# Flower packing cell with a collaborative six-axis arm

## Who and why
Growers pack cut flowers into buckets by hand, bent over a belt all day. We want a cell that does it beside them: bundles arrive lying on flat belts, and an arm stands each one in a bucket on a bucket conveyor. An integrator fits each cell into one grower's hall, teaches it there and keeps it running.

## What it handles
- Bundles up to 4 kg and 600 mm long, lying across the belt, 30 to 120 mm thick at the stems
- Two bundles a minute
- 5 litre buckets: 180 mm foot, 228 mm rim, 212 mm high

## Where it must fit
- Standing equipment within 4.0 x 2.2 m of floor
- Belt surfaces at 850 mm, ±5 mm, to meet the hall's own lines
- 600 kg at most
- Level concrete floor, which may be drilled
- 400 V three-phase, 16 A; air at 6 bar

## People
- No fence
- Contact with a hand no more than 140 N (ISO/TS 15066)
- A trapped person can be freed without drive power (ISO 10218-1)
- Gaps into running belts no more than 5 mm (EN 619)
- The controls stand a 100 N push or pull

## Environment and service
- Wet, leafy hall; the arm at least IP54
- No loose hoses or cables on the arm that could catch flowers
- The integrator replaces a single failed arm drive on site, from stocked parts
- Belts can be tensioned, and leaves cleared, without taking a conveyor apart

## Volume and cost
- Ten cells a year
- A mid-priced product: it competes with labour, so reliability counts for more than the lowest price

---

## What the brief loads
The arm must lift 4 kg, turn it from lying to upright and lower it into a bucket. A full bucket weighs about 9 kg: 5 litres of water, the bundle and the bucket. With no fence, every powered motion near a hand has a force limit, and that sizes the air cylinders. Ten cells a year rules out hard tooling.

## Where the arm stands
A pedestal behind the flower belts would stand at least 1,320 mm in plan from the middle of the bucket lane. An arm with links of 620, 560 and 120 mm would carry every bundle that far out, and the pedestal would take floor of its own. I put the arm on a steel bridge over the belt instead. From there the bucket is 946 mm away in plan (417 along, 849 across) and the pick place about 650 mm.

The bridge's top slopes 30° toward the pick end. That moves the shoulder 85 mm nearer (170 x sin 30°), at the price of a gravity load on the first joint. The legs are 4.76 mm plate with 74 mm folded ribs and gussets in the bends. The 15.88 mm top plate takes the arm's four M8 screws and two dowels.

The electrical cabinet is 300 mm deep, so it hangs under the 322 mm wide bucket conveyor and takes no floor of its own.

## Getting a bundle to a known place
Picking from a moving belt needs a camera and tracking. I let the belt drop each bundle into a V-shaped cradle of two sheet plates, so the arm always picks at one place, with the gripper closing between the plates.

Two belts, 710 mm wide, carry the 600 mm bundles. Each has its own motor, so one can deliver while the other waits. Their ends run over 30 mm nose rollers, which leaves 4 mm between the belts. The 80 mm drive drum sits below, between two snub rollers.

## Buckets one at a time
A cylinder stops the queue and two guided ones centre the bucket being filled. The opening fingers sweep an estimated 355 mm past that bucket, more than the 281 mm pitch. A full bucket therefore cannot wait one pitch on. The belt carries it 948 mm to the discharge photocell, which takes 3.6 s at 0.26 m/s; for the last 667 mm the pushers hold the next.

The 0.18 kW gearmotor gives 28 N m, or 538 N at the 52 mm drum radius. Five full buckets drag with about 158 N at a friction of 0.35.

## An arm built from bought joints
A complete bought arm is the real alternative and needs less engineering. It loses on repair, because its drives are usually exchanged by its maker. I build six cartridges of one pattern from bought strain wave reducers, frameless motors, brakes, encoders and torque sensors. With the hub unscrewed and the lip seal pulled out, the cartridge's screws are bare.

- **J4 and J5:** the bundle asks 20 N m (4 kg at 0.51 m) and the hand about 16. Each joint is rated 52.
- **J6:** the bundle hangs 158 mm off the axis, 6 N m against 31.
- **J2:** stretched level it sees about 260 N m, over its rated 178 but under its 333 peak. The motor gives 2.4 x 100 x 0.75 = 180 N m, and the brake holds 4 x 100 = 400.
- **J3:** about 118 N m stretched, against 87 rated and 157 peak.
- **J1:** the slope gives it half of J2's load, about 130 N m against 178.

The taught path must keep J2 and J3 bent.

The links are sand-cast A356, eight castings from seven patterns; at ten a year a die would never pay. The upper arm's 97 mm tube sees 15 MPa at J2's peak. Each coupling is a socket over a hub or a spigot, closed by twelve radial screws so that friction carries the tilt. Caps and bands are printed in PA12.

## A gripper that may touch a hand
One 32 mm cylinder works both fingers through a crosshead and links. At 1.5 bar it pushes 121 N. A finger stopped alone takes an estimated 7.3 N m, which is 140 N at 52 mm from its pivot. The bucket cylinders, 20 mm at 4 bar, push 126 N.

The open mouth is about 170 mm. A thumb on each blade gathers the stems against a soft throat. Cheeks, fingers and crosshead are laser-cut aluminium with milled or reamed seats, and the links are acetal.

## Sheet, bar and tube
The conveyors' side plates are 3.04 mm stainless sheet, laser-cut and folded, with clinch nuts so that most screws are driven from outside. The wide beds lie on a welded ladder of bars and ribs. Drums are tube, discs and shaft, welded and rubber-lagged. Bearings, rollers, belts, gearmotors, cylinders and enclosures are bought.

## Cables and hoses
Two air hoses and the supply run through the hollow joints, in tubes of 28 mm bore at the shoulder and 13 mm at the wrist. Each length ends in a plug or union under a cap, so one joint comes out without drawing the whole harness. The safety relay drops the motors, the arm's 48 V and the air in two channels.

## Assembly and service
Cartridges are built on the bench, screwed into their housings and joined from the base outward. The bridge is anchored first. The gathering conveyor slides through it, then come the feed conveyor, cradle, bucket conveyor, arm and gripper. Jack screws stretch the belts, and a slotted lid under each flower drive drops out for cleaning.

## Check against the brief
- **Payload 4 kg:** not shown. Lifting off the cradle, the model's path holds the forearm 35° below level, where J3 sees about 97 N m (118 x cos 35°) against 87 rated. It must be bent further, or J3's mean load worked out. The grip is to be tested. Each thumb presses about 24 N and the throat at most 49 N, so 39 N of weight needs a friction of at least 0.4 on wet stems. A sudden stop adds to that, so pads and throat are ribbed across the stems; the grip is to be tested through one.
- **Bundle size:** 120 mm passes the mouth; the shut pocket is estimated at 24 mm, to be tested. The bridge's ribs come within 109 mm of the belt at its edges, so a 600 mm bundle 120 mm thick must lie within about 40 mm of the middle. Rails 2.5 mm over the feed belt narrow from 710 to 660 mm and bring it there; whether the flower heads, wider than the stems, clear the ribs is to be tested.
- **Two a minute:** planned at 23 s a cycle, to be tested.
- **Buckets:** met as drawn, with about 1 mm to each guide rod. A wall running straight to the 228 mm rim would be 196 mm wide there, against 194 between the rods, so these must be set to the grower's bucket.
- **Floor space:** met, 3.53 x 1.90 m. The open cabinet door swings out almost 0.8 m, about 0.45 m further forward than the control box, and the arm's outer reach must be limited in its controller.
- **Belt height:** met, 850 and 852 mm.
- **Mass:** estimated at 515 kg, to be weighed.
- **Supply:** met, for 400 V 16 A and 6 bar. Even on one phase, the arm controller's 10 A breaker, the 24 V supply's 1 A and the gearmotors' 1.8 A make about 13 A; the air is regulated to 4 bar.
- **140 N:** missed close to the fingers' pivots. A blade passes the limit within 52 mm of its pivot, and a shutting tail can push outward with about 220 N. A fixed cover must enclose each tail's swing. The other blade's tip shuts into the blade's first 52 mm, so these need a round shield that turns with the blade, for which the spacers between the links must make room; neither may narrow the mouth. The arm is to be tested.
- **Freeing a person:** met for the power, by a battery-fed station that opens one brake at a time. An opened brake can let the arm sink, even at J1 with its sloping axis, so someone must hold it up; the force to turn each joint by hand is to be tested.
- **5 mm gaps:** met at the belts' faces as set, with at most 4.3 mm between belt and guard at the flower drives and 4 mm in the lids' slots. Missed beside the belts' edges, where 13 mm stay open to the side plates above the walls of guards and troughs. The walls need ears there that rise past the belt and leave at most 5 mm to its edge. The guards' bends stop 10 mm off the side plates; above the bends the walls reach on round the jack screws, to 1 mm, over a slit 5 mm high. The gathering belt's snub roller can move 13.7 mm in its take-up, which would open one gap to about 9 mm, so a lip on that wall slides up to 5 mm after the belt. The roller backs off only 4.7 mm, which keeps it and the belt off the guard. The lip must be set, and the gap measured, after each tensioning.
- **Controls:** a 100 N pull and the box's weight put about 420 N on each lower screw of the post, a tenth of the 4.2 kN that an M6 bears even in soft stainless (210 N/mm²). The bending of the 3.04 mm side plate behind it has to be worked out; how far the box sways is to be tested.
- **IP54:** lip seals and gaskets are fitted; to be tested.
- **No loose lines:** met along the arm. Missed beyond the flange, where two hoses and a lead run beside the gripper's cylinder. A cover must enclose them, with room for the check valve named below.
- **Single drive and tensioning:** met as drawn. One stocked cartridge of each of four sizes covers the six joints. Stretching the belts by 0.2% takes 6 to 7 mm, and the take-ups give at least 13.
- **Cleaning:** met. The flower drives have their lids. The cabinet hangs 18 mm under one of the troughs round the bucket belt's two return rollers, so a lid couldn't drop out there. Each trough has an opening of 56 x 20 mm in the front side plate instead, under a screwed cover, to rake the leaves out.
- **Cost:** not costed; the bought parts must be priced before release.
- **Reliability:** open, until the life of reducers, bearings and seals is worked out.

Three weak spots remain. With the air dumped the fingers go limp and a bundle may drop. A piloted check valve at the cylinder must hold the grip, with a hand vent outside the hose cover to free a caught hand; whether the 1 bar opening air unlocks it is to be tested. The finger tails stand out uncovered when shut. The cabinet's foot has no height adjustment, so an uneven floor means a shim.

Not yet in the model below:
- **Holding up release:** finger covers, blade shields, check valve with hand vent, hose cover, ears on the walls of guards and troughs.

design.py (build123d, millimetres) builds the pieces and their assembly, and ends with product, the parts list, where each made piece names the folder of its shop programs. Its other words: bodies: what moves as one, the first standing still; joins: how the copies of a body hold; joints: a tree, each at 0 in the pose drawn; stops: copies that meet at the end of a range; loops: pins that close a linkage; couples: gears, screws, belts and cables; cables: drawn only; order: each copy with the way it comes from, and how far; show: about six seconds of the product at work; yearly: how many are made in a year; spec: the ratings, loads, sizes and flows of such a product; drives: what moves each axis; tools: tool points with their payload. Part 1 of 5:

FILE: design.py
"""Flower handling cell: a six-axis arm on a bridge takes bundles from two wide belts and sets them into buckets on a narrow one."""
from collections import defaultdict
from dataclasses import dataclass, replace
from functools import cache
from math import acos, atan2, cos, degrees, dist, hypot, pi, radians, sin, sqrt, tan

from build123d import *


# ---------------------------------------------------------------- arm
ARM_FOOT, ARM_TILT = (1126, 1010, 1201), 30  # middle of the mounting face, which slopes toward the pick end
SHOULDER_HEIGHT, UPPER_ARM, FOREARM, FLANGE_REACH = 170, 620, 560, 120
POSE = (9, -18, -92, -41, -21.5, 38)  # J1 to J6, from the stretched arm
GASKET_T, GASKET_GAP, BAND_SPRING = 1.5, 1, 0.2  # foam as cut, room for it
SEAL_H, SEAL_LIP, SKIRT = 5, 0.3, 7  # a lip seal in each housing's nose runs on the skirt of the hub
SEAL_GAP, BAND_WALL, CAST_WALL, CAP_WALL, CAP_DISH, NECK_BLEND = 1.5, 1.5, 3.5, 2.5, 0.6, 8
SEAM, CAP_RINGS, FOREARM_SEAMS = 0.5, (0.35, 0.85), (-4, -3)  # depth of the seam lines; on each cap's face, as parts of its radius; rows of the forearm
RIM_STEP, RIM_LENGTH, CAP_SCREW_AT, RIM_CUTTER = 4, 7.5, 3.8, 12.7  # spigot under each cap
COUPLING_SCREWS, REDUCER_SCREWS = 12, 12
KEY_PIN, KEY_PIN_AT, KEY_PIN_OUT, KEY_SLOT = 5, 4, 4, (5.1, 7)  # a pin in each spigot enters a slot of its socket, under the band
DOWEL_OVER, DOWEL_PLAY = 0.01, 0.1  # a dowel over its size, and the hole that slips onto it
SPIGOT_PLAY = {"Shoulder": 0.08, "Elbow": 0.08, "Wrist": 0.05}  # on the diameter: slip fit of the couplings, which their screws close
PRESS, BOND = 0.02, 0.08  # on the diameter: interference; gap for retaining compound
THIN_BEARING_PRESS, RING_PLAY = 0.01, 0.04  # a k5 seat for the cable tube's bearing; the encoder's rings slip on cold
BEARING_CORNER, TUBE_FLOAT = 0.3, 1  # every joint bearing's corner, and the room behind the outer ring of the tube's
READER_H, SPREADER_H, STANDOFF_H, BOARD_T, LEAD_SLOT, CABLE_TUBE_WALL = 7, 9, 5, 1.6, 9, 2
ROTOR_FLOAT, CAN_LIP, WASHER_PRESS = 1.2, 1.5, 0.15  # room for the rear bearing's wave washer
GAP_PADS = {"Large": (38, 10, STANDOFF_H), "Small": (30, 10, STANDOFF_H)}  # squeezed by a fifth under the transistors of each board
BOARD_SOCKETS = {"tube": (90, 35.5, 24), "neck": (310, 35.5, 24), "motor": (222, 35.5, 23), "bridge": (222, 24, 15), "brake": (126, 39, 26), "encoder": (135, 24, 15),
                 "lamp": (55, 39, 26), "torque": (90, 22, 16), "tube bus": (45, 25, 16.5), "safe angle": (252, 39, 27.5), "neck bus": (300, 22, 14.5)}  # angle, radius on each board
SOCKET_PEG = (5.62, -8.18, 1.8)  # of the large board's Mega-Fit sockets: outward, across, hole
UNION, HOSE_PITCH, PLUG_PITCH, LOOP_TIER = (8, 23), 8.4, 7.2, 6  # hose unions and line plugs hang in the slack loops, a tier off the other cores
BRAKE_ANGLES, BOARD_ANGLES, CAP_ANGLES = (0, 120, 240), (30, 150, 270), (60, 180, 300)


@dataclass(frozen=True)
class Drive:
    """One size of joint cartridge. z = 0 is the seat of the reducer's flange; the output looks along +z."""
    name: str
    size: int  # strain wave frame size, 100 to 1
    torque: tuple  # rated, and the peak that the drive board allows, N m
    flange: tuple  # diameter, thickness, bolt circle
    m: int  # thread of the flange, output and hub screws; the coupling's are a size larger
    body_d: float
    depth: float
    out: tuple  # output face: height, diameter, bolt circle
    inlet: tuple  # input end: depth, diameter, bolt circle, thread
    shaft: tuple  # hollow input shaft: bore, diameter
    motor: tuple  # stator diameter, stack, length over the windings, stator bore, rotor bore, rim
    bearing: tuple  # behind the rotor
    tube_bearing: tuple  # between cable tube and rotor shaft
    can: tuple  # pilot diameter, rear diameter, flange thickness
    brake: tuple  # thickness, bolt circle
    board: tuple  # diameter, bolt circle, centre hole
    sensor: tuple  # torque sensor: height, inner flange, bore and bolt circle of the outer ring
    hub: tuple  # diameter, height, web, rim, bore of the skirt
    band: tuple  # outside diameter, width, height of the coupling screws
    screws: tuple  # lengths: flange, output, input, coupling, brake, hub
    lead: tuple  # where the motor's leads leave the can: radius, hole, each core
    cap: tuple  # outline from the rim: radius, height
    like: "Drive" = None  # the size whose shaft, brake, encoders, board, sensor, hub and cap it shares

    kin = property(lambda s: s.like or s)
    coupling_m = property(lambda s: s.m + 1)
    spigot_d = property(lambda s: s.hub[0] - SPIGOT_PLAY[s.kin.name])
    out_z = property(lambda s: s.out[0])
    face_z = property(lambda s: s.out_z - SEAL_GAP)
    seat_z = property(lambda s: -s.can[2])
    ledge_z = property(lambda s: s.seat_z - 2 * s.m - 2)
    stack_z = property(lambda s: -s.inlet[0] - 4 - s.motor[1])
    wall_z = property(lambda s: s.stack_z - (s.motor[2] - s.motor[1]) / 2 - 1.5)
    bearing_z = property(lambda s: s.wall_z - s.bearing[2])
    brake_z = property(lambda s: s.bearing_z - ROTOR_FLOAT - CAN_LIP)
    reader_z = property(lambda s: s.brake_z - s.brake[0])
    board_z = property(lambda s: s.reader_z - SPREADER_H - STANDOFF_H)
    tube_ends = property(lambda s: (s.board_z - 2, s.out_z + s.sensor[1]))
    seal_d = property(lambda s: s.flange[0] + 3)
    band_seat = property(lambda s: s.band[0] - 2 * BAND_WALL)
    rim_r = property(lambda s: s.cap[0][0])


SHOULDER = Drive("Shoulder", 32, (178, 333), (147, 11, 132), 5, 115, 32.5, (25, 97, 72), (39.5, 54, 45, 4), (36, 44), (100, 15, 27, 75, 63, 2.5),
                 (60, 78, 10), (30, 55, 9), (121, 108, 4), (14, 94), (92, 82, 32), (12, 6, 86, 97), (128, 16, 6, 9, 116), (146, 16.5, 8.5), (25, 12, 10, 16, 20, 16),
                 (44.5, 6.6, 2.9), ((72, 0), (67, 22), (57, 46), (51, 54), (43, 57)))
ELBOW = Drive("Elbow", 25, (87, 157), (115, 9, 102), 4, 90, 27.5, (21, 76, 57), (33.5, 42, 35.5, 3), (29, 35), (85, 13, 24, 63, 51, 2.2),
              (45, 58, 7), (25, 42, 9), (95, 92, 3), (12, 74), (92, 82, 32), (10, 5, 65, 74), (98, 13, 5, 7, 91), (113, 14.5, 7.2), (20, 10, 8, 12, 20, 12),
              (38, 5.5, 2.4), ((56, 0), (52, 14), (45, 27), (40, 32), (34, 34)))
WRIST = Drive("Wrist", 17, (31, 54), (84, 7, 74), 3, 64, 28.5, (20, 54, 40), (35.5, 32, 25.5, 3), (19, 24), (60, 10, 19, 46, 38, 1.8),
              (35, 47, 7), (15, 32, 9), (68, 66, 3), (10, 56), (64, 56, 17), (8, 4, 49, 56), (76, 11, 4, 6, 71), (89, 11.5, 5.8), (16, 8, 8, 10, 16, 10),
              (27.5, 4.8, 2), ((46, 0), (43.5, 13), (39, 25), (35, 30), (29, 32)))
# At both ends of the forearm: gripper and bundle ask 36 N m of J5, and tilt the bearing of J4 with 105 of its 187 N m
FOREARM_DRIVE = replace(WRIST, name="Forearm", size=20, torque=(52, 76), flange=(90, 7, 84), body_d=70, depth=22, inlet=(29, *WRIST.inlet[1:]),
                        motor=(68, 10, 19, 52, 38, 1.8), can=(76, 74, 3), like=WRIST)


@dataclass(frozen=True)
class Housing:
    """A T-shaped joint housing: the barrel holds one drive, the neck (along +x) grips the hub or spigot of its neighbour."""
    name: str
    drive: Drive
    grips: Drive
    nose: float  # neck's axis to the next link
    neck: float  # barrel's axis to the neck's mouth
    tail: float  # neck's axis to the cap
    nose_r: float
    belly_r: float
    throat_r: float

    neck_z = property(lambda s: s.drive.out_z - s.nose)
    rim_z = property(lambda s: s.neck_z - s.tail)
    socket = property(lambda s: Pos(s.neck, 0, s.neck_z) * Rot(0, -90, 0))


SHOULDER_HOUSING = Housing("Shoulder housing", SHOULDER, SHOULDER, 84, 98, 74, 77.5, 79, 68)
ELBOW_HOUSING = Housing("Elbow housing", ELBOW, ELBOW, 82, 80, 56, 61.5, 63, 52.5)
ROLL_HOUSING = Housing("Roll housing", FOREARM_DRIVE, ELBOW, 60, 82, 45, 49, 50.5, 40)
PITCH_HOUSING = Housing("Pitch housing", FOREARM_DRIVE, WRIST, 50, 62, 55, 49, 50.5, 40.5)
FLANGE_HOUSING = Housing("Flange housing", WRIST, WRIST, 78, 62, 50, 46, 48.5, 40.5)

BASE_D, BASE_T, BASE_PCD, BASE_FLOOR, BASE_SOCKET_D, BASE_DOWEL = 196, 12, 170, 6, 40, 8
BASE_H = SHOULDER_HEIGHT - SHOULDER_HOUSING.nose
UPPER_TUBE_R, UPPER_FLARES = 48.5, (95, 55)
UPPER_LENGTH = UPPER_ARM - SHOULDER_HOUSING.neck - ELBOW_HOUSING.neck
FOREARM_LENGTH = FOREARM - ROLL_HOUSING.nose - PITCH_HOUSING.neck
WRIST_OFFSET = PITCH_HOUSING.nose + FLANGE_HOUSING.neck
FOREARM_ROWS = ((14, 0, 44.5), (36, 5, 43.5), (62, 17, 42), (110, 40, 40.5), (160, 55, 39), (210, 65, 37.5), (260, 73, 36), (310, 82, 34),
                (350, 90, 33), (390, 101, 36), (416, 109, 41.5), (FOREARM_LENGTH - 4, WRIST_OFFSET, 44.5))  # height, side step, radius
FLANGE_D, FLANGE_H = 78, FLANGE_REACH - FLANGE_HOUSING.nose
TOOL_PCD, TOOL_PILOT, TOOL_DOWEL = 50, 31.5, 6  # ISO 9409-1-50-4-M6
LAMP_D, LAMP_HOLE = 80, 20

# ---------------------------------------------------------------- gripper: x along its cylinder, y toward the upper finger
TOOL_TUBE, TOOL_TUBE_D, TOOL_TUBE_WALL, TOOL_FLANGE_D, TOOL_FLANGE_T, TOOL_TUBE_SUNK = 192, 32, 3, 63, 8, 5
CHEEK_T, CHEEK_GAP, CHEEK_BACK, CHEEK_FLARE, CHEEK_KNEE, THROAT = 4.76, 45, 100, 16, 226, 185
TRIM_T, TRIM_DEPTH, TRIM_LIP, TRIM_HALF = 4, 6, 1, 70  # a soft trim on the throat of each cheek
BLOCK_T, MOUNT_AT, MOUNT_LENGTH = 12, 79, 110
BACK_SCREWS, MOUNT_SCREWS, GRIP_HOSES_X, GRIP_HOSES_Y, GRIP_HOSE_HOLE = (-70, 70), (-42, 42), (22, 34, 46), 48, 7
PIVOT, PIVOT_D, BUSH_D = (256, 150), 12, 16
FINGER_STOCK, FINGER_T, FINGER_W, FINGER_LENGTH, FINGER_OPEN, PAD_T = 19.05, 18.2, 18, 272, 8.5, 4
TAIL, TAIL_ANGLE, LINK_T, LINK_W, LINK_PIN, LINK_PIN_HOLE = 33, 15, 8, 18, 8, 7.97  # open, the toggle is 4 of stroke short of dead centre
LINK_KNEE, LINK_SPACER, BUSH_PLAY = (114, 30), 2.5, 0.3  # the links bow round pivot and throat, and stand clear of blades and cheeks
LINK_TIE, LINK_TIE_HOLE, LINK_GAP = (133, 22), 7.9, 25  # a pin and a sleeve make one frame of each pair, with room for the crosshead's stock
FINGER_STEP, FINGER_PASS = 22, 1  # from the step on, each blade keeps to its side of the middle plane
THUMB, TOE = ((122, -9), (138, -37), (222, -100), (244, -28)), (264, -28)  # a ramp on each blade; shut, the two make a V over the throat
GRIP_BAR, RELEASE_BAR, AIR_BAR = 1.5, 1, 4
SHOE, SHOE_LENGTH, SHOE_X, GROOVE_W, GROOVE_DEPTH = 16, 49.4, 68, 16.3, 2.5
CROSS_PIN, GRIP_STROKE = (85, 15), 80
GROOVE_LENGTH = GRIP_STROKE + SHOE + GROOVE_W + 1
CYLINDER_W, CYLINDER_L, CYLINDER_SQUARE, CYLINDER_BOSS, ROD_OUT, ROD_THREAD = 46, 174, 32.5, 30, 26, 22  # ISO 15552, bore 32
CYLINDER_CAP, PORT, ROD_NUT, ROD_ADJUST = 28, (9.7, 5), (17, 5), 2  # G1/8; the rod's lock nut, and the thread left free behind it
HEAD_BACK = ROD_OUT + ROD_ADJUST + ROD_NUT[1]
TAIL_PIN = (PIVOT[0] - TAIL * cos(radians(TAIL_ANGLE)), PIVOT[1] - TAIL * sin(radians(TAIL_ANGLE)))
LINK_LENGTH = dist(TAIL_PIN, CROSS_PIN)
TOOL_MOUNT = Plane((MOUNT_AT, CHEEK_BACK + MOUNT_AT * tan(radians(CHEEK_FLARE)), 0), x_dir=(cos(radians(CHEEK_FLARE)), sin(radians(CHEEK_FLARE)), 0),
                   z_dir=(sin(radians(CHEEK_FLARE)), -cos(radians(CHEEK_FLARE)), 0)).location

# ---------------------------------------------------------------- conveyors: x = 0 at the narrow one's left end, y = 0 at its front
PLATE_T, BED_T, BELT_T, PLATE_FOOT, BED_LIP, BED_SCREW, BRACKET_T = 3.04, 2.28, 2, 34, 16.3, 9, 4.76
SHAFT_D, SHAFT_IN, SHAFT_OUT, KEY, KEY_DEPTH, KEY_AT = 20, 32, 132, (6, 50), 3.5, 88  # DIN 6885 key
BEARING_BOLTS, BEARING_M, BEARING_EAR, DISC_T, DISC_SUNK, DRUM_WALL = 90, 10, 12, 4.76, 8, 3  # flange units FL 204
LAGGING, CROWN = 3, 0.6  # rubber on the drums; the outer thirds of drums and nose rollers fall by the crown, which centres the belt
ROLLER_D, NOSE_D, TIE_D, TORQUE_EYE, TORQUE_GAP = 40, 30, 20, (-80, -32), 30
JACK_M, JACK_LUG, TAKE_UP_T = 5, (10.5, 20, 6.35), 9.53  # a screw inside each side plate stretches and steers the belt


@dataclass(frozen=True)
class Conveyor:
    name: str
    front: float
    width: float
    bottom: float
    top: float
    bed: float  # height of the slider bed
    belt: float  # its width
    drum_d: float
    drum_z: float
    rungs: tuple

    middle = property(lambda s: s.front + s.width / 2)
    inside = property(lambda s: s.width - 2 * PLATE_T)
    face = property(lambda s: s.belt + 4)  # length of drums and rollers
    tube_d = property(lambda s: s.drum_d - 2 * LAGGING)
    leg_top = property(lambda s: s.bottom - 10)

    def side(self, rear, x, z, out=0):
        """A place on the outside of the front or rear plate, its z pointing away."""
        return Pos(x, self.front + (self.width + out if rear else -out), z) * (BACK if rear else FRONT)

    def across(self, x, z):
        """A place on the middle plane, its z pointing to the rear."""
        return Pos(x, self.middle, z) * BACK

    def within(self, rear, x, z):
        """A place on the inside of the front or rear plate, its x pointing inward and its z to the right."""
        return Plane(self.side(rear, x, z, -PLATE_T).position, x_dir=(0, -1 if rear else 1, 0), z_dir=(1, 0, 0)).location


NARROW = Conveyor("Bucket", 0, 322, 685, 853, 848, 290, 104, 796, (248, 528))
WIDE = Conveyor("Flower", 640, 742, 634, 850, 850, 710, 80, 688, (244, 478))
NARROW_LENGTH, DRUM_INSET, BEARING_SLANTS, TAKE_UP = 1800, 55, ((50, -50), (-50, 30)), (-12, 18)
NARROW_DRUMS = (DRUM_INSET, NARROW_LENGTH - DRUM_INSET)
NARROW_LEGS, NARROW_RETURNS = (200, 1600), (550, 1250)
PULL_LUG_X, PULL_AT, PULL_FINGER, PULL_SCREW = 12, (-22, 22), 12, 45  # where the screw enters the take-up plate, from the tail shaft
GUARD_GAP, ROLLER_GUARD = 4, 68  # from a guard's edge to the belt (EN 619); width of the trough round a return roller
TROUGH_DOOR, TROUGH_COVER, TROUGH_SCREW = (28, (693, 713)), (52, (688, 716)), (42, 704)  # half width, and heights, of the opening to each trough and of its cover
NARROW_BED_SCREWS = [228 + 224 * k for k in range(7)]
NARROW_TIES = [(140 + 304 * k, 821.5) for k in range(6)] + [(22, 705), (NARROW_LENGTH - 22, 705)]
NARROW_SPARES = [(x, z) for x in (8, NARROW_LENGTH - 8) for z in (841, 810, 735)] + [(1215, 763), (1285, 763)]
WIDE_STARTS, WIDE_LENGTH, WIDE_CUT_BACK, WIDE_LEGS = (722, 2122), 1400, 45, 3275
NOSE_X, NOSE_SLOTS, NOSE_SLOT_Z, HOLDER_T, HOLDER_LENGTH = 19, (90, 140), 832, 4.76, 165
WIDE_DRUM, SNUBS, WIDE_RETURNS = 150, ((95, 740), (205, 740)), ((785, 739), (1260, 779))
WIDE_BED_SCREWS, CROSS_BARS, CROSS_BAR, CROSS_SCREWS = [225 + 190 * k for k in range(6)], (366, 700, 1034), (12.7, 54, 33), (826, 803)
CROSS_BAR_TOP, BED_RIB, BED_RIB_Y = WIDE.bed - BED_T, (5, 25), 120  # bars and ribs are a welded ladder on which the bed lies
BED_RIB_LENGTH = CROSS_BARS[1] - CROSS_BARS[0] - CROSS_BAR[0]
WIDE_SPARES, DRIVE_GUARD_SCREWS = ((750, 782), (820, 782)), ((112, 652), (190, 652))
DRIVE_GUARD, GUARD_SIDE_GAP, GUARD_REACH = ((67, 776), (243, 753.5)), 10, 9  # each wall of the pan under drum and snub rollers: x, top; above its bend it reaches on toward the side plates
GUARD_LIP, LIP_SCREW, LIP_SLOT = (751.5, 778), (300, 765), (13.6, -1.5)  # bottom and top as set; pitch and height of its screws; it slides 5 up and 2 down
FEED_RAIL, RAIL_Z, RAIL_TABS, RAIL_SCREW = ((300, 330), (1100, 355)), (854.5, 940), ((490, 530), (870, 910)), 815  # x, and half the width between the rails; underside, top; screws of each tab
GUARD_X, GUARD_HATCH, GUARD_LID, LID_SCREWS = (DRIVE_GUARD[0][0] + DRIVE_GUARD[1][0]) / 2, (112, 640), (162, 664), (138, 280)  # the pan opens from below
JACK_LUG_AT, JACK_SCREW = 44, 60  # from the snub roller, on the side where each conveyor is open: the gathering one's end, under the feed one
SPLICE, SPLICE_SCREWS, FOOT_SCREW_AT = (130, 24, 6.35), (-50, -22, 22, 50), 21
LEG, LEG_WALL, LEG_BOTTOM, RUNG_D, RUNG_WALL, VENT, INSERT_T = 40, 3, 97, 25, 2, 6.5, 6
LEG_PLATE_UPPER, LEG_PLATE_LOWER = ((-35, 16), (35, 16)), ((0, -42), (0, -92))

GUIDE_Z, GUIDE_D, GUIDE_HALF, GUIDE_SCREWS, CROSS_ROD = 920, 12, 103, (795, 825), 208
GUIDES = (((598, 1606), 408, 1640), ((200, 1606), -5, 1798))  # front and rear: brackets, ends of the rod
STOP_X, STOP_Z, STOP_SCREWS, STOP_JOG, STOP_STROKE, STOP_SQUARE = 476, 877, ((-12.5, 815), (12.5, 815)), 12, 50, 22
SLIDE_X, SLIDE_W, SLIDE_SHELF, SLIDE_TOP, SLIDE_STROKE = 707, 116, 855, 904, 40
SLIDE_SCREWS, SLIDE_BODY_SCREWS = ((-38, 796), (38, 796)), [(x, y) for x in (-30, 30) for y in (-115, -45)]
HOSE_HOLES, HOSE_HOLE_D = ((STOP_X - 56, 820), (SLIDE_X, 820)), 14
SLIDE_LEADS, SLIDE_PISTON, SLIDE_SWITCHES = (46, -80), (-132, -117), ((-14, -120), (14, -90))  # one switch for each end of the stroke
EYES_X, EYE_Z, EYE_SCREWS = (380, 620), 875, (798, 820)
SENSOR_X, SENSOR_SCREWS = 1747, ((-30, 846), (30, 846))
BUCKETS, BUCKET_H, BUCKET_D, BUCKET_RUN = (428, 709), 212, (180, 212, 228), 1200

# ---------------------------------------------------------------- bridge and cradle
FLOOR_T, FLOOR_X, FLOOR_HALF, FLOOR_CORNER = 7.94, (900, 1390), 587, (70, 95)
BRIDGE_X, BRIDGE_HALF, BRIDGE_KNEE, BRIDGE_SLOPE, BRIDGE_T, BRIDGE_R, BRIDGE_RIB, BRIDGE_LEAN = (1007, 1283), 453, 981, 36, 4.76, 6, 74, 9
ANCHOR_HOLE, FLOOR_ANCHORS = 13, ((935, 470), (1225, 540))  # for M12 anchors, x and either side of the middle; the plate is shimmed level
GUSSET, KNEE_GUSSETS, CREST_GUSSETS, CREST_FLANGE = (90, 45), (1030, 1250), (34, 185), 58  # reach and depth; x, and along the crest
TOP_T, TOP_OUTLINE, TOP_HOLE = 15.88, ((-133, 232), (102, 76)), 60
LEG_WINDOWS = ([(1088, 912, 5), (1147, 912, 9), (1088, 735, 7)], [(1196, 905, 7), (1196, 715, 7), (1132, 715, 9)])
SLOPE_WINDOWS = ([(1082, 236, 4), (1152, 303, 4), (1176, 150, 12)], [(1082, 190, 12), (1082, 72, 5), (1196, 76, 7)])  # x, and up the slope
BEAM, BEAM_WALL, BEAM_X, COVER_T, COVER_SCREWS, CABLE_HOLE = 60, 3, (1050, 1240), 1.52, (60, 570), (1145, 420, 50)
STRUT_X, STRUT_W, STRUT_Z = (1060, 1195), 44, 703  # they bolt the bucket conveyor to the bridge
STRUT_SCREWS, BRIDGE_EARTH, CRADLE_WEB = [(x + dx, STRUT_Z) for x in STRUT_X for dx in (-11, 11)], (1240, 200), (200, 440)
TOWER_AT, TOWER_D, TOWER_FOOT, TOWER_TIERS, POLE_D, POLE_WALL, TOWER_SPIGOT = (1200, 1330), 50, 1290, (77, 39, 39, 21), 48, 2, 43.5
CONTROLLER_AT, CONTROLLER, VALVES_AT, REGULATOR_AT = (1145, 1130), (210, 450, 265), (1145, 815), (1100, 1530)
GRIP_REGULATOR_AT, RELEASE_AT, RELEASE_BOX, RELEASE_SCREWS = (1145, 690), (1200, 600), (70, 120, 55), 140  # the brakes' release is on the rear leg
ROOF_X, AIR_HOLE = (998, 1295), (1112, 330, 25)  # the roof sheds the belt's drip outside the covers
CRADLE_FLOOR, CRADLE_FLOOR_T, PLINTH_X, PLINTH_Y, PLINTH_H, PLINTH_BEVEL = ((256, 694), (660, 1200)), 6.35, (300, 650), (720, 1140), 160, 44
CRADLE_PLATES, CRADLE_STEM, CRADLE_SCREWS = (774, 1086), (382, 560), (410, 530)
CRADLE_OUTLINE = [(560, 600, 30), (708, 806, 4), (704, 822, 4), (462, 680, 22), (398, 914, 2), (255, 792, 6), (382, 620, 30), (382, 262), (362, 244, 4), (362, 200, 4), (382, 200)]

# ---------------------------------------------------------------- controls
BOX_T, DOOR_DEPTH, DOOR_GAP, HINGE_PIN = 1.5, 18, 2, 4.5
BOX_RIM, DOOR_FOAM, DOOR_FOAM_GAP = 3, 5, 3.3  # the hemmed rim of the gutter, the door's foam and the room for it


@dataclass(frozen=True)
class Enclosure:
    """A standard steel enclosure: x = 0 and z = 0 in the middle, the back on y = 0."""
    name: str
    w: float
    h: float
    depth: float
    locks: tuple
    hinges: tuple
    cam: float
    swing: float
    gutter: float  # from the wall to the rim that stands inside the door
    grams: tuple  # box, door

    mouth = property(lambda s: DOOR_DEPTH + DOOR_GAP - s.depth)
    lock_x = property(lambda s: 42 - s.w / 2 if s.w > 500 else 24 - s.w / 2)
    catch = property(lambda s: s.gutter + BOX_RIM - s.w / 2 - s.lock_x + s.cam)  # how far a cam reaches behind the rim
    what = property(lambda s: f"steel enclosure {s.w} x {s.h} x {s.depth}, IP66, with its cut-outs")


CABINET = Enclosure("Cabinet", 800, 600, 300, (200, -200), (220, -220), 31, 79, 16, (16500, 6200))
PANEL = Enclosure("Panel", 380, 300, 155, (0,), (110, -110), 19, 207, 6, (4100, 1200))
HANGER_T, HANGER_X, HANGER_Y, DOOR_ROOM = 12.7, (-372, 372), (-90, -230), 2
CABINET_AT = (1135, NARROW.width, NARROW.bottom - HANGER_T - DOOR_ROOM - CABINET.h / 2)
ISOLATOR_AT, CABINET_FOOT = (0, 140), (-5, -237)
GLANDS, RAILS, BOARD_SCREWS, BOARD_GAP = (-180, -120, -60, 0, 60, 120, 180, 240), (150, -130), [(x, z) for x in (-345, 345) for z in (-230, 245)], 12
DOOR_EARTH, GLAND_Z, MAINS_PLUG, AIR_PLUG = (300, -255), -268, Pos(880, 392, 32) * Rot(0, 0, 180), Pos(880, 1640, 12) * Rot(0, -90, 0)
SCREEN_AT, SCREEN, GLASS_HALF, SCREEN_RIM, BUTTONS, BUTTON_Z = (-2, 36), (270, 174), (110, 62), 14, (-92, -32, 28, 88), -101
BUTTON_HOLE, KEY_NOTCH, NECK, NECK_LENGTH = 22.5, (3.2, 12.85), 22, 16  # IEC 60947-5-1 D22, with the notch that keeps a device from turning
LOCK_FLATS = 20.1  # the standard cut-out of a quarter-turn lock
POST, POST_WALL, POST_X, POST_FOOT, POST_KNEE, POST_RISE, POST_REACH, PANEL_TURN = (80, 60), 3, 1486, 720, 1498, 144, 297, 10
POST_PIECES = {"Post": (POST_KNEE - POST_FOOT, 0, 22.5, 0), "Post knee": (POST_RISE * sqrt(2), -22.5, 22.5, 0), "Post arm": (POST_REACH, -22.5, 0, -PANEL_TURN)}
POST_PLATE_T, POST_SCREWS, HEAD_PLATE_T = 7.94, [(x, z) for x in (1418, 1556) for z in (731, 800)], 6.35
HEAD_SCREWS = [(x, z) for x in (-62, 62) for z in (-45, 45)]

# ---------------------------------------------------------------- features
PITCH = {3: 0.5, 4: 0.7, 5: 0.8, 6: 1, 8: 1.25, 10: 1.5, 12: 1.75, 16: 2}
CLEARANCE = {3: 3.4, 4: 4.5, 5: 5.5, 6: 6.6, 8: 9, 10: 11}
UP, DOWN = (Align.CENTER, Align.CENTER, Align.MIN), (Align.CENTER, Align.CENTER, Align.MAX)
FLIP, CUT = Rot(180, 0, 0), Mode.SUBTRACT
FRONT, BACK, LEFT, RIGHT = Rot(90, 0, 0), Rot(-90, 0, 0), Rot(0, -90, 0), Rot(0, 90, 0)  # z turned to -y, +y, -x, +x


def outline(points, on=Plane.XY):
    """A closed sketch through the points. (x, y, r) rounds that corner; a list of points is a smooth run."""
    with BuildSketch() as sketch:
        with BuildLine():
            runs = [p if isinstance(p, list) else [p[:2]] for p in points]
            for run, after in zip(runs, runs[1:] + runs[:1]):
                if len(run) > 1:
                    Spline(*run)
                if dist(run[-1], after[0]) > 1e-6:
                    Line(run[-1], after[0])
        make_face()
        for x, y, r in (p for p in points if isinstance(p, tuple) and len(p) == 3):
            fillet(sketch.vertices().sort_by_distance((x, y, 0))[0], r)
    face = sketch.face()
    return on * (face if face.normal_at().Z > 0 else -face)


def plate(points, t, on=Plane.XY, mode=Mode.ADD):
    extrude(outline(points, on), t, dir=on.z_dir, mode=mode)


def turn(points, mode=Mode.ADD, at=Location()):
    """Revolves a half section (radius, height) about z."""
    add(at * Solid.revolve(outline(points, Plane.XZ), 360, Axis.Z), mode=mode)


def disc(d, z0, z1, bore=0, mode=Mode.ADD, at=Location()):
    turn([(bore / 2, z0), (d / 2, z0), (d / 2, z1), (bore / 2, z1)], mode, at)


def block(xs, ys, zs, r=0, along=Axis.Z, mode=Mode.ADD):
    box = Solid.make_box(xs[1] - xs[0], ys[1] - ys[0], zs[1] - zs[0], Plane((xs[0], ys[0], zs[0])))
    add(box.fillet(r, box.edges().filter_by(along)) if r else box, mode=mode)


def circle_of(d, angles, z=0):
    """Places on a bolt circle: at the angles, or so many evenly spaced."""
    angles = [360 * k / angles for k in range(angles)] if isinstance(angles, int) else angles
    return [Rot(0, 0, a) * Pos(d / 2, 0, z) for a in angles]


def both_ends(length):
    """Places on the two ends of a bar that lies along z about the origin."""
    return [end * Pos(0, 0, length / 2) for end in (Location(), FLIP)]


def holes(places, d, depth):
    """Plain holes, down each place's z."""
    with Locations(*places):
        Cylinder(d / 2, depth, align=DOWN, mode=CUT)


def blind_threads(places, m, depth):
    """Tapped holes whose core drill goes three pitches deeper."""
    holes(places, m, depth)
    holes(places, round(m - PITCH[m], 1), depth + 3 * PITCH[m])


def clinch_holes(nuts, t):
    for m, places in nuts.items():
        if places:
            holes(places, CLINCH[m][0], t)


def countersinks(places, m, depth):
    """Clearance holes for ISO 10642 heads."""
    r, head = CLEARANCE[m] / 2, 1.12 * m
    tool = Solid.revolve(outline([(0, 0.3), (head + 0.3, 0.3), (r, r - head), (r, -depth), (0, -depth)], Plane.XZ), 360, Axis.Z)
    add([at * tool for at in places], mode=CUT)


def slots(places, length, d, depth):
    with BuildSketch() as slot:
        SlotOverall(length, d)
    add([at * Solid.extrude(slot.face(), (0, 0, -depth)) for at in places], mode=CUT)


def flange(on, a, b, angle, shape, t, r=None):
    """Bends sheet (from z = 0 to t on its plane) at the edge a-b; the flange lies left of a-b and a positive angle folds it toward +z.
    shape: its flat length, or its further corners (x along the edge from a, y outward). Gives the flange's plane."""
    r, start, end = r or t, on.from_local_coords(a), on.from_local_coords(b)
    edge, width = Plane(start, x_dir=end - start, z_dir=on.z_dir), dist(a, b)
    hinge = Axis(edge.from_local_coords((0, 0, t + r if angle > 0 else -r)), edge.x_dir * (1 if angle > 0 else -1))
    root = Face(Wire.make_polygon([start, end, end + on.z_dir * t, start + on.z_dir * t]))
    add(Solid.revolve(root, abs(angle), hinge))
    flat = Plane(Pos(hinge.position) * Location((0, 0, 0), hinge.direction, abs(angle)) * Pos(-hinge.position) * edge.location)
    plate([(0, 0), (width, 0), *(shape if isinstance(shape, list) else [(width, shape), (0, shape)])], t, flat)
    return flat


def threads(places, m, depth, male=False, pitch=None):
    return [{"male": male, "d": m, "pitch": pitch or PITCH[m], "from": list(at.position), "to": list((at * Pos(0, 0, -depth)).position)} for at in places]


# ---------------------------------------------------------------- standard parts
KEY_SIZE, HEAD_D, NUT = {3: 2.5, 4: 3, 5: 4, 6: 5, 8: 6}, {3: 5.5, 4: 7, 5: 8.5, 6: 10, 8: 13}, {4: (7, 3.2), 6: (10, 5.2), 8: (13, 6.8), 10: (16, 8.4), 16: (24, 8)}
SMALL_KEY, BUTTON_HEAD = {3: 2, 4: 2.5, 5: 3, 6: 4, 8: 5}, {3: 5.7, 4: 7.6, 5: 9.5, 6: 10.5, 8: 14}


def hexagon(across, z0, z1, mode=Mode.ADD):
    with BuildSketch(Plane.XY.offset(z0)) as section:
        RegularPolygon(across / 2, 6, major_radius=False)
    extrude(section.sketch, z1 - z0, mode=mode)


@cache
def make_cap_screw(m, length):
    with BuildPart() as screw:
        disc(m, -length, 0)
        disc(HEAD_D[m], 0, m)
        hexagon(KEY_SIZE[m], 0.45 * m, m, CUT)
    return screw.part


@cache
def make_sunk_screw(m, length):
    with BuildPart() as screw:
        turn([(0, 0), (1.12 * m, 0), (m / 2, -0.62 * m), (m / 2, -length), (0, -length)])
        hexagon(SMALL_KEY[m], -0.44 * m, 0, CUT)
    return screw.part


@cache
def make_button_screw(m, length):
    r, h = BUTTON_HEAD[m] / 2, 0.55 * m
    with BuildPart() as screw:
        turn([(0, h), (0.42 * r, h), (0.78 * r, 0.62 * h), (r, 0.15 * h), (r, 0), (m / 2, 0), (m / 2, -length), (0, -length)])
        hexagon(SMALL_KEY[m], 0.4 * h, h, CUT)
    return screw.part


def make_hexagon_screw(m, length):
    with BuildPart() as screw:
        disc(m, -length, 0)
        hexagon(NUT[m][0], 0, 0.64 * m)
    return screw.part


def make_set_screw(m, length):
    with BuildPart() as screw:
        turn([(0, 0), (m / 2, 0), (m / 2, 0.6 - length), (m / 2 - 0.6, -length), (0, -length)])
        hexagon(m / 2, -0.4 * m, 0, CUT)
    return screw.part


@cache
def make_nut(m):
    with BuildPart() as nut:
        hexagon(NUT[m][0], 0, NUT[m][1])
        Hole(m / 2)
    return nut.part


CLINCH, CLINCH_SHANK, RIVET_NUT = {5: (6.4, 8.6, 2), 6: (8.8, 11, 4.1), 10: (14, 17.4, 7.5)}, 2.2, (9.1, 14)  # hole, body, height; hole, length


def make_clinch_nut(m):
    """The sheet lies under z = 0. Its knurled collar, into which the sheet flows, is drawn plain."""
    hole, body, height = CLINCH[m]
    with BuildPart() as nut:
        disc(body, 0, height, m)
        disc(hole + PRESS, -CLINCH_SHANK, 0, m)
    return nut.part


def make_rivet_nut():
    """Flush head; the bulge behind the wall is left off."""
    with BuildPart() as nut:
        disc(RIVET_NUT[0] + PRESS, -RIVET_NUT[1], 0, 6)
    return nut.part


def make_ring(d, bore, height):
    with BuildPart() as ring:
        disc(d, 0, height, bore)
    return ring.part


def make_dowel(d, length):
    r = (d + DOWEL_OVER) / 2
    with BuildPart() as dowel:
        turn([(0, 0), (r - 0.3, 0), (r, 0.5), (r, length - 0.5), (r - 0.3, length), (0, length)])
    return dowel.part


def raceway(bore, d, width, play):
    """Between the rings; the balls are drawn as a rib of the inner one."""
    r, rib = (d + bore) / 4 + play, (d - bore) / 12
    return [(r, 0), (r, 0.3 * width - play), (r + rib, 0.3 * width - play), (r + rib, 0.7 * width + play), (r, 0.7 * width + play), (r, width)]


def bearing_seat(r, width, corner):
    """The face of a ring that is seated, between its two corners."""
    return [(r + corner, width), (r, width - abs(corner)), (r, abs(corner)), (r + corner, 0)]


def make_inner_ring(bore, d, width):
    with BuildPart() as ring:
        turn(raceway(bore, d, width, -0.05) + bearing_seat(bore / 2, width, BEARING_CORNER))
    return ring.part


def make_outer_ring(bore, d, width):
    with BuildPart() as ring:
        turn(raceway(bore, d, width, 0) + bearing_seat(d / 2, width, -BEARING_CORNER))
    return ring.part


# ---------------------------------------------------------------- joint cartridge
def flange_screws(s, z):
    return circle_of(s.flange[2], [360 * (k + 0.5) / REDUCER_SCREWS for k in range(REDUCER_SCREWS)], z)


def output_screws(s, z):
    return circle_of(s.out[2], REDUCER_SCREWS, z)


def rear_screws(d, angles, z):
    return [at * FLIP for at in circle_of(d, angles, z)]


def coupling_screws(s, d):
    """Radial screws of a coupling, whose z runs from the hub into the socket."""
    return [at * RIGHT for at in circle_of(d, [360 * (k + 0.5) / COUPLING_SCREWS for k in range(COUPLING_SCREWS)], s.band[2])]


def cap_screws(s, r):
    """Radial screws of a cap, whose z runs from the housing's rim outward."""
    return [at * RIGHT for at in circle_of(2 * r, CAP_ANGLES, CAP_SCREW_AT)]


def hub_screws(s, z):
    return circle_of(s.sensor[3], REDUCER_SCREWS, z)


def between_screws(d, z):
    """The one dowel of a circle of twelve screws."""
    return circle_of(d, [180 / REDUCER_SCREWS], z)


def flange_dowel(s, z):
    return circle_of(s.flange[2], [90], z)


def key_pin(s, angle=0):
    """On the outside of a spigot, its z pointing away."""
    return Rot(0, 0, angle) * Pos(s.hub[0] / 2, 0, KEY_PIN_AT) * RIGHT


def lead_hole(s):
    return rear_screws(2 * s.lead[0], [180], s.brake_z)


def make_reducer_case(s):
    (d, t, _), body = s.flange, s.body_d / 2
    with BuildPart() as case:
        turn([(s.shaft[1] / 2 + 0.2, -s.depth), (body - 0.8, -s.depth), (body, 0.8 - s.depth), (body, 0), (d / 2, 0), (d / 2, t), (body, t),
              (body, s.out_z - 2), (s.out[1] / 2 + 0.2, s.out_z - 2), (s.out[1] / 2 + 0.2, 2), (s.shaft[1] / 2 + 0.2, 2)])
        holes(flange_screws(s, t), s.m + 0.5, t)
        holes(flange_dowel(s, t), s.m + DOWEL_PLAY, t)
    return case.part


def make_reducer_output(s):
    with BuildPart() as output:
        disc(s.out[1], 2.2, s.out_z, s.shaft[1] + 0.4)
        disc(s.shaft[1] + 5, s.out_z - 2, s.out_z, mode=CUT)  # centring recess
        holes(output_screws(s, s.out_z), s.m, 1.5 * s.m)
        holes(between_screws(s.out[2], s.out_z), s.m, s.m)
    return output.part


def make_wave_generator(s):
    depth, d, pcd, m = s.inlet
    with BuildPart() as shaft:
        disc(s.shaft[1], -depth, s.out_z - 2.5, s.shaft[0])
        disc(d, -depth, -s.depth - 0.2, s.shaft[0])
        holes(rear_screws(pcd, 6, -depth), m, 1.5 * m + 0.5)
    return shaft.part


def make_stator(s):
    d, stack, length, bore, _, rim = s.motor
    over, outer, inner = (length - stack) / 2, d / 2 - rim - 0.5, bore / 2 + 1.3
    with BuildPart() as stator:
        disc(d, 0, stack, bore)
        turn([(inner, -over, 1.5), (outer, -over, 1.5), (outer, stack + over, 1.5), (inner, stack + over, 1.5)])  # windings
    return stator.part


def make_rotor(s):
    with BuildPart() as rotor:
        disc(s.motor[3] - 1.2, -2, s.motor[1] + 2, s.motor[4])
        with PolarLocations(s.motor[3] / 2 - 0.6, 20):
            Box(2.4, 0.6, 3 * s.motor[1], mode=CUT)  # between the magnets
    return rotor.part


def make_can(s):
    """Holds stator, rear bearing and brake; its flange is clamped under the reducer's. The bearing floats in it."""
    pilot, rear, body, stator, race = s.can[0] / 2 - 0.03, s.can[1] / 2, s.body_d / 2 + 0.02, s.motor[0] / 2 + 0.02, s.bearing[1] / 2 + 0.015
    chamber, lip, mouth = s.motor[0] / 2 - s.motor[5] + 0.5, s.brake_z + CAN_LIP, s.bearing[1] / 2 - 2.5
    with BuildPart() as can:
        turn([(body + 0.5, 0), (s.flange[0] / 2, 0), (s.flange[0] / 2, s.seat_z), (pilot, s.seat_z), (pilot, -s.depth - 3), (rear, -s.depth - 4 - pilot + rear),
              (rear, s.brake_z + 0.5), (rear - 0.5, s.brake_z), (mouth, s.brake_z), (mouth, lip), (race, lip), (race, s.wall_z - 0.5), (race + 0.5, s.wall_z),
              (chamber, s.wall_z), (chamber, s.stack_z), (stator, s.stack_z), (stator, -s.depth - 1.5), (stator + 0.5, -s.depth - 1), (body, -s.depth - 1), (body, -0.5)])
        holes(flange_screws(s, 0), CLEARANCE[s.m], s.can[2])
        holes(flange_dowel(s, 0), s.m + DOWEL_PLAY, s.can[2])
        holes(rear_screws(s.brake[1], BRAKE_ANGLES, s.brake_z), 3, s.wall_z - s.brake_z + 2)
        holes(lead_hole(s), s.lead[1], s.stack_z - s.brake_z)
    return can.part


def make_wave_washer(s):
    """Lies on the can's lip (z = 0). Its waves are drawn as two."""
    d, t = s.bearing[1], 0.4
    low, high = -WASHER_PRESS, ROTOR_FLOAT + WASHER_PRESS - t
    wave = [(-d / 2, low), (-0.4 * d, low), (-0.1 * d, high), (0.1 * d, high), (0.4 * d, low), (d / 2, low)]
    with BuildPart() as washer:
        plate(wave + [(x, z + t) for x, z in wave[::-1]], d, Plane.XZ.offset(-d / 2))
        disc(d - 0.4, -1, 2 * ROTOR_FLOAT, d - 5, Mode.INTERSECT)
    return washer.part


def make_rotor_shaft(s):
    """A cup screwed to the wave generator, which alone locates it; it carries rotor, bearing, brake hub and encoder ring, the last two each against the one before.
    The tube's bearing floats in its bore."""
    (depth, d, pcd, m), floor = s.inlet, s.reader_z + s.tube_bearing[2] + TUBE_FLOAT
    seat, journal, cup, race, end = s.motor[4] / 2 - 0.02, (s.bearing[0] + PRESS) / 2, pcd / 2 + HEAD_D[m] / 2 + 0.2, s.tube_bearing[1] / 2 + 0.015, s.reader_z - 4.5
    with BuildPart() as shaft:
        turn([(d / 2 + 0.4, 3 - depth), (seat + 2, 3 - depth), (seat + 2, -depth - 2), (seat, -depth - 2), (seat, s.wall_z + 0.8), (seat - 0.2, s.wall_z), (journal, s.wall_z), (journal, end + 0.4),
              (journal - 0.4, end), (race + 0.3, end), (race, end + 0.3), (race, floor), (cup, floor), (cup, -depth - 4),
              (s.shaft[0] / 2, -depth - 4), (s.shaft[0] / 2, -depth), (d / 2 + 0.02, -depth), (d / 2 + 0.02, 2.6 - depth)])
        holes(circle_of(pcd, 6, -depth), CLEARANCE[m], 4)
    return shaft.part


def make_brake(s):
    """Coil, springs and armature, closed by their own counter plate."""
    with BuildPart() as brake:
        disc(s.can[1], s.reader_z, s.brake_z, s.bearing[0] + 6.4)
        disc(s.bearing[0] + 13.4, s.brake_z - 4.7, s.brake_z - 1.5, mode=CUT)  # room for the friction disc
        holes(rear_screws(s.brake[1], BRAKE_ANGLES, s.reader_z), 3.4, s.brake[0])
        holes(rear_screws(s.board[1], BOARD_ANGLES, s.reader_z), 3, 6)
        block((-s.can[1], 3 - s.lead[0]), (-LEAD_SLOT / 2, LEAD_SLOT / 2), (s.reader_z, s.brake_z), mode=CUT)
    return brake.part


def make_brake_disc(s):
    """The hub is shrunk on, 0.04 tight, against the bearing. The disc floats on its splines, and is drawn in one with it."""
    with BuildPart() as rotor:
        disc(s.bearing[0] + 5, s.reader_z - 1, s.bearing_z, s.bearing[0] - PRESS)
        disc(s.bearing[0] + 13, s.brake_z - 4.5, s.brake_z - 1.7, s.bearing[0] + 4)
    return rotor.part


def reader_d(s):
    return s.bearing[0] + 13.5


def make_encoder_reader(s):
    """Reads the rotor's ring and the cable tube's ring, which lie one inside the other. Its safety head has sensors, supply and lead of its own."""
    with BuildPart() as reader:
        disc(reader_d(s), s.reader_z - READER_H, s.reader_z, s.tube_bearing[0] + 2)
        disc(s.bearing[0] + 11, s.reader_z - 5, s.reader_z, mode=CUT)
    return reader.part


def make_rotor_ring(s):
    return make_ring(s.bearing[0] + 10, s.bearing[0] + PRESS + RING_PLAY, 3.5)


def make_output_ring(s):
    bore, d, _ = s.tube_bearing
    with BuildPart() as ring:
        disc(d - 3, 0, 3.5)
        disc(bore + 2, 3.5, 4.5)  # bears on the bearing's inner ring
        disc(bore + THIN_BEARING_PRESS + RING_PLAY, 0, 4.5, mode=CUT)
        holes(circle_of(bore + 5, 2, 3.5), 2.5, 3.5)  # tapped for two jacking screws, which take it off again
    return ring.part


def spreader_slot(s):
    """Middle and length of the slot for the leads, from the reader's pocket to beyond the rim."""
    inner, outer = reader_d(s) / 2 - 3, s.can[1] / 2 + LEAD_SLOT
    return Pos(-(inner + outer) / 2, 0, -SPREADER_H) * FLIP, outer - inner


def make_heat_spreader(s):
    """Stands on the brake (z = 0) and holds the encoder's reader. It leads the bridge's heat on through brake and can to the housing."""
    r, pocket, bore, (slot, length) = s.can[1] / 2, (reader_d(s) + BOND) / 2, s.tube_bearing[0] / 2 + 1, spreader_slot(s)
    with BuildPart() as spreader:
        turn([(pocket + 0.3, 0), (r, 0), (r, 0.5 - SPREADER_H), (r - 0.5, -SPREADER_H), (bore, -SPREADER_H), (bore, -READER_H), (pocket, -READER_H), (pocket, -0.3)])
        holes(circle_of(s.board[1], BOARD_ANGLES), 3.2, SPREADER_H)
        holes(circle_of(s.brake[1], BRAKE_ANGLES), 6, SPREADER_H)  # over the heads of the brake's screws
        slots([slot], length, LEAD_SLOT, SPREADER_H)
    return spreader.part


def make_gap_pad(length, width, t):
    with BuildPart() as pad:
        block((-width / 2, width / 2), (-length / 2, length / 2), (-t, 0))
    return pad.part


def board_socket(s, name):
    angle, large, small = BOARD_SOCKETS[name]
    return Rot(0, 0, angle) * Pos(small if s.kin is WRIST else large, 0, 0)


def make_drive_board(s):
    d, pcd, bore = s.board
    with BuildPart() as board:
        disc(d, 0, BOARD_T, bore)
        holes(circle_of(pcd, [-a for a in BOARD_ANGLES], BOARD_T), 3.2, BOARD_T)
        block((-d, 3 - s.lead[0]), (-LEAD_SLOT / 2, LEAD_SLOT / 2), (0, BOARD_T), 1.5, mode=CUT)
        if s is not WRIST:
            holes([FLIP * board_socket(s, name) * Pos(*SOCKET_PEG[:2]) for name in ("tube", "neck", "motor")], SOCKET_PEG[2], BOARD_T)
    return board.part


def make_cable_tube(s):
    """Turns with the output, and keeps the harness off the spinning shaft. Its journals are turned and its mouths chamfered."""
    (z0, z1), d = s.tube_ends, s.tube_bearing[0]
    r, bore, journal, spigot = d / 2 + 1, d / 2 + 1 - CABLE_TUBE_WALL, (d + THIN_BEARING_PRESS) / 2, (d - BOND / 2) / 2
    rear, front = s.reader_z + s.tube_bearing[2], s.out_z - 1.5
    with BuildPart() as tube:
        turn([(bore + 0.4, z0), (journal - 0.2, z0), (journal, z0 + 0.8), (journal, rear), (r, rear), (r, front), (spigot, front), (spigot, z1 - 0.8), (spigot - 0.2, z1),
              (bore + 0.4, z1), (bore, z1 - 1.5), (bore, z0 + 1.5)])
    return tube.part


def make_torque_sensor(s):
    """Its inner flange stands on the reducer's output (z = 0); the gauged spokes lead to the outer ring, which carries the hub."""
    height, floor, ring, pcd = s.sensor
    r, pilot, bore = s.hub[0] / 2 - s.hub[3] - 0.02, s.shaft[1] / 2 + 2.48, s.tube_bearing[0] / 2
    with BuildPart() as sensor:
        turn([(bore, -1.5), (pilot - 0.4, -1.5), (pilot, -1.1), (pilot, 0), (ring / 2 - 1, 0), (ring / 2 - 1, 0.5), (r, 0.5), (r, height - 0.4), (r - 0.4, height),
              (ring / 2, height), (ring / 2, floor), (bore, floor)])
        holes(output_screws(s, floor), CLEARANCE[s.m], floor)
        holes(between_screws(s.out[2], floor), s.m + DOWEL_PLAY, floor)
        holes(hub_screws(s, height), s.m, height)
        holes(between_screws(pcd, height), s.m, s.m)
    return sensor.part

def make_hub(s):
    """A cup over the torque sensor. The next link grips its rim, and the seal runs on its skirt."""
    d, height, web, rim, skirt = s.hub
    r, seat, boss, under, mouth = s.spigot_d / 2, d / 2 - rim, d / 2 - 4.5, s.sensor[0], s.sensor[2] / 2 - 2
    with BuildPart() as hub:
        turn([(skirt / 2, -SKIRT), (r - 0.6, -SKIRT), (r, 1.5 - SKIRT), (r, height - 0.8), (r - 0.8, height), (boss, height), (boss, under + web), (mouth, under + web),
              (mouth, under), (seat, under), (seat, 0.5), (seat + 0.5, 0), (skirt / 2, 0)])
        countersinks(hub_screws(s, under + web), s.m, web)
        holes(between_screws(s.sensor[3], under + web), s.m + DOWEL_PLAY, web)
        holes(coupling_screws(s, d), s.coupling_m, rim + 1)
        holes([key_pin(s)], KEY_PIN, rim + 1)
    return hub.part


def make_seal(s):
    """Stands on the floor of its seat; its lip is drawn into the hub."""
    outer, r = s.seal_d / 2 + 0.1, s.hub[0] / 2
    with BuildPart() as seal:
        turn([(r + 2, 0), (outer - 0.5, 0), (outer, 1), (outer, SEAL_H), (r + 1, SEAL_H), (r - SEAL_LIP, 3)])
    return seal.part


def make_hose_union():
    d, length = UNION
    with BuildPart() as union:
        block((-length / 2, length / 2), (-(HOSE_PITCH + d) / 2, (HOSE_PITCH + d) / 2), (-d / 2, d / 2), 3.5, Axis.X)
        holes([Pos(length / 2, side * HOSE_PITCH / 2, 0) * RIGHT for side in (1, -1)], 4, length)
    return union.part


def make_line_plug():
    """Both halves, pushed together."""
    d, length = UNION
    with BuildPart() as plug:
        block((-length / 2, length / 2), (-PLUG_PITCH, PLUG_PITCH), (-d / 2, d / 2), 2, Axis.X)
        holes([Pos(length / 2, side * PLUG_PITCH / 2, 0) * RIGHT for side in (1, -1)], 3, length)
    return plug.part


def make_cap_gasket(s):
    return make_ring(2 * s.rim_r, 2 * (s.rim_r - RIM_STEP), GASKET_T)


def make_band(s):
    """Split ring that springs over a coupling's screws."""
    with BuildPart() as band:
        disc(s.band[0], 0, s.band[1] - 0.2, s.band_seat - BAND_SPRING)
        block((0, s.band[0]), (-0.4, 0.4), (0, s.band[1]), mode=CUT)
    return band.part


# ---------------------------------------------------------------- links
def seam(r, at, on_face=False):
    """A V-groove round a barrel of radius r, or on a flat face."""
    vee = [(-SEAM, 0), (3 * SEAM, 5 * SEAM), (3 * SEAM, -5 * SEAM)]
    turn([(r + b, a) if on_face else (r + a, b) for a, b in vee], CUT, at)


def cap_screw_r(s):
    (r0, _), (r1, z1) = s.cap[:2]
    return r0 + (r1 - r0) * (CAP_SCREW_AT + 3.4) / z1


def make_cap(s, lamp=False):
    (r, top), seat = s.cap[-1], s.rim_r - RIM_STEP + 0.15
    inner = [(a - CAP_WALL * 1.1, z - CAP_WALL * k / 3) for k, (a, z) in enumerate(s.cap[1:])]
    with BuildPart() as cap:
        turn([(seat, 0), list(s.cap), (CAP_DISH * r, top), (CAP_DISH * r - 0.8, top - 0.8), (0, top - 0.8), (0, top - 0.8 - CAP_WALL), (r - 3, top - 0.8 - CAP_WALL), *inner[-2::-1],
              (seat, RIM_LENGTH + 0.5)])
        for share in CAP_RINGS[lamp:]:
            seam(share * r, Pos(0, 0, top - 0.8 * (share < CAP_DISH)), True)
        seam(s.cap[2][0], Pos(0, 0, s.cap[2][1]) * Rot(0, 0, 90))
        countersinks(cap_screws(s, cap_screw_r(s)), 3, RIM_STEP)
        holes(cap_screws(s, cap_screw_r(s) + 4), 7.2, 3.8)
        if lamp:
            holes([Pos(0, 0, top)], LAMP_HOLE, 2 * CAP_WALL)
    return cap.part


def make_status_lamp():
    r = SHOULDER.cap[-1][0]
    with BuildPart() as lamp:
        turn([(0, -9), (LAMP_HOLE / 2, -9), (LAMP_HOLE / 2, -0.8), (CAP_DISH * r - 1, -0.8), (CAP_DISH * r - 1, 0), (LAMP_D / 2, 0), (LAMP_D / 2, 4, 3), (0, 5)])
    return lamp.part


def cut_socket(s, at):
    """Machines the bore for a hub, the seat of its band, the slot for its pin and the coupling's screw holes."""
    r = s.hub[0] / 2
    turn([(0, 0), (r + 0.6, 0), (r, 0.6), (r, s.hub[1]), (0, s.hub[1])], CUT, at)
    disc(s.band[0] + 2 * RIM_CUTTER, 0, s.band[1], s.band_seat, CUT, at)
    plate([(x, y * KEY_SLOT[0] / 2) for x, y in ((r - 1, -1), (s.band[0] / 2, -1), (s.band[0] / 2, 1), (r - 1, 1))], KEY_SLOT[1], Plane(at), CUT)
    countersinks([at * screw for screw in coupling_screws(s, s.band_seat - 0.4)], s.coupling_m, s.band_seat / 2 - r + 1)


def barrel_rows(h):
    s = h.drive
    return [(h.nose_r, s.face_z), (h.belly_r - 0.6, s.face_z - h.nose / 2), (h.belly_r, h.neck_z), (h.belly_r - (h.belly_r - s.rim_r) * 0.3, h.neck_z - h.tail / 2), (s.rim_r, h.rim_z)]


def neck_rows(h):
    """From the band inward: radius, depth below the mouth."""
    r, band = h.grips.band[0] / 2, h.grips.band[1] - 1.5
    return [(r, band + 2), (h.throat_r + (r - h.throat_r) * 0.35, band + (h.neck - band) * 0.28), (h.throat_r + 0.6, band + (h.neck - band) * 0.6), (h.throat_r, h.neck)]


@cache
def housing_skin(h):
    with BuildPart() as skin:
        turn([(0, h.drive.face_z), barrel_rows(h), (0, h.rim_z)])
        turn([(0, 0), (h.grips.band[0] / 2, 0), neck_rows(h), (0, h.neck)], at=h.socket)
        fillet(skin.edges().filter_by(GeomType.BSPLINE).filter_by(lambda edge: edge.bounding_box().size.Y > 1), NECK_BLEND)
    return skin.part


@cache
def housing_room(h):
    """The cored hollow behind the reducer's ledge and in the neck."""
    s, rows = h.drive, barrel_rows(h)
    mouth, ledge = s.rim_r - RIM_STEP - 3.2, h.grips.hub[0] / 2 - 3
    with BuildPart() as room:
        turn([(0, 0), (ledge, 0), (ledge, h.grips.hub[1] + 3), *[(min(r - CAST_WALL - 1.5, ledge), z) for r, z in neck_rows(h)[1:]], (0, h.neck)], at=h.socket)
        turn([(0, s.face_z), (rows[0][0] - 0.3, s.face_z), (h.belly_r - 0.8, s.ledge_z), (0, s.ledge_z)], CUT)
        turn([(0, s.ledge_z), (h.belly_r - CAST_WALL - 1, s.ledge_z, 1.5), (h.belly_r - CAST_WALL, h.neck_z), (rows[3][0] - CAST_WALL, rows[3][1]),
              (s.rim_r - CAST_WALL + 1, h.rim_z + 9), (mouth, h.rim_z + 3), (mouth, h.rim_z - RIM_LENGTH), (0, h.rim_z - RIM_LENGTH)])
    return room.part


def cap_place(h):
    return Pos(0, 0, h.rim_z) * FLIP


@cache
def make_housing(h):
    s, spigot = h.drive, 2 * (h.drive.rim_r - RIM_STEP)
    seal, mouth, pilot = s.seal_d / 2, s.flange[0] / 2 + 0.3, s.can[0] / 2
    with BuildPart() as housing:
        add(housing_skin(h))
        disc(spigot + 2 * RIM_CUTTER + 4, h.rim_z - 30, h.rim_z + GASKET_GAP, mode=CUT)
        disc(spigot, h.rim_z - RIM_LENGTH, h.rim_z + GASKET_GAP)
        add(housing_room(h), mode=CUT)
        turn([(0, s.face_z), (seal + 0.5, s.face_z), (seal, s.face_z - 0.5), (seal, s.face_z - SEAL_H), (mouth, s.face_z - SEAL_H), (mouth, s.seat_z),
              (pilot + 0.5, s.seat_z), (pilot, s.seat_z - 0.5), (pilot, s.ledge_z - 1), (0, s.ledge_z - 1)], CUT)
        holes(flange_screws(s, s.seat_z) + flange_dowel(s, s.seat_z), s.m, s.seat_z - s.ledge_z + 1)
        holes([cap_place(h) * at for at in cap_screws(s, spigot / 2)], 3, 4)
        cut_socket(h.grips, h.socket)
    return housing.part


BASE_SOCKET = Pos(0, 0, BASE_H) * FLIP
BASE_BOLTS, BASE_DOWELS = circle_of(BASE_PCD, (45, 135, 225, 315), BASE_T), circle_of(BASE_PCD, (90, 270), BASE_T)


def make_arm_base():
    r, inside = SHOULDER.band[0] / 2, SHOULDER.hub[0] / 2 - 1.5
    with BuildPart() as base:
        turn([(BASE_SOCKET_D / 2 + 0.25, 0), (BASE_D / 2, 0), (BASE_D / 2, BASE_T - 2), (BASE_D / 2 - 2, BASE_T), (r + 3, BASE_T), (r, BASE_T + 3), (r, BASE_H), (inside, BASE_H),
              (inside, BASE_FLOOR), (BASE_SOCKET_D / 2 + 0.25, BASE_FLOOR)])
        holes(BASE_BOLTS, CLEARANCE[8], BASE_T)
        holes(BASE_DOWELS, BASE_DOWEL + 0.1, BASE_T)
        cut_socket(SHOULDER, BASE_SOCKET)
    return base.part


def make_base_socket():
    """Bulkhead socket for power, buses and two air lines. Its tails reach to the first joint's cap."""
    with BuildPart() as socket:
        disc(BASE_SOCKET_D, -26, BASE_FLOOR)
        disc(BASE_SOCKET_D + 8, BASE_FLOOR, BASE_FLOOR + 4)
    return socket.part


def add_spigot(s, at):
    """A link's end, shaped like a hub."""
    r = s.spigot_d / 2
    turn([(0, 0), (r, 0), (r, s.hub[1] - 0.8), (r - 0.8, s.hub[1]), (0, s.hub[1])], at=at)


def spigot_bore(s):
    return s.hub[0] / 2 - s.hub[3]


UPPER_ENDS = ((SHOULDER, FLIP), (ELBOW, Pos(0, 0, UPPER_LENGTH)))
UPPER_PINS = [at * key_pin(s, angle) for (s, at), angle in zip(UPPER_ENDS, (-90, 90))]


def upper_arm_rows(wall=0):
    (low, high), r, top = UPPER_FLARES, UPPER_TUBE_R - wall, UPPER_LENGTH
    big, small = SHOULDER.band[0] / 2 - UPPER_TUBE_R, ELBOW.band[0] / 2 - UPPER_TUBE_R
    return [(r + big, 3), (r + big * 0.45, low * 0.33), (r + big * 0.11, low * 0.66), (r, low)], [(r, top - high), (r + small * 0.25, top - high / 2), (r + small, top - 3)]
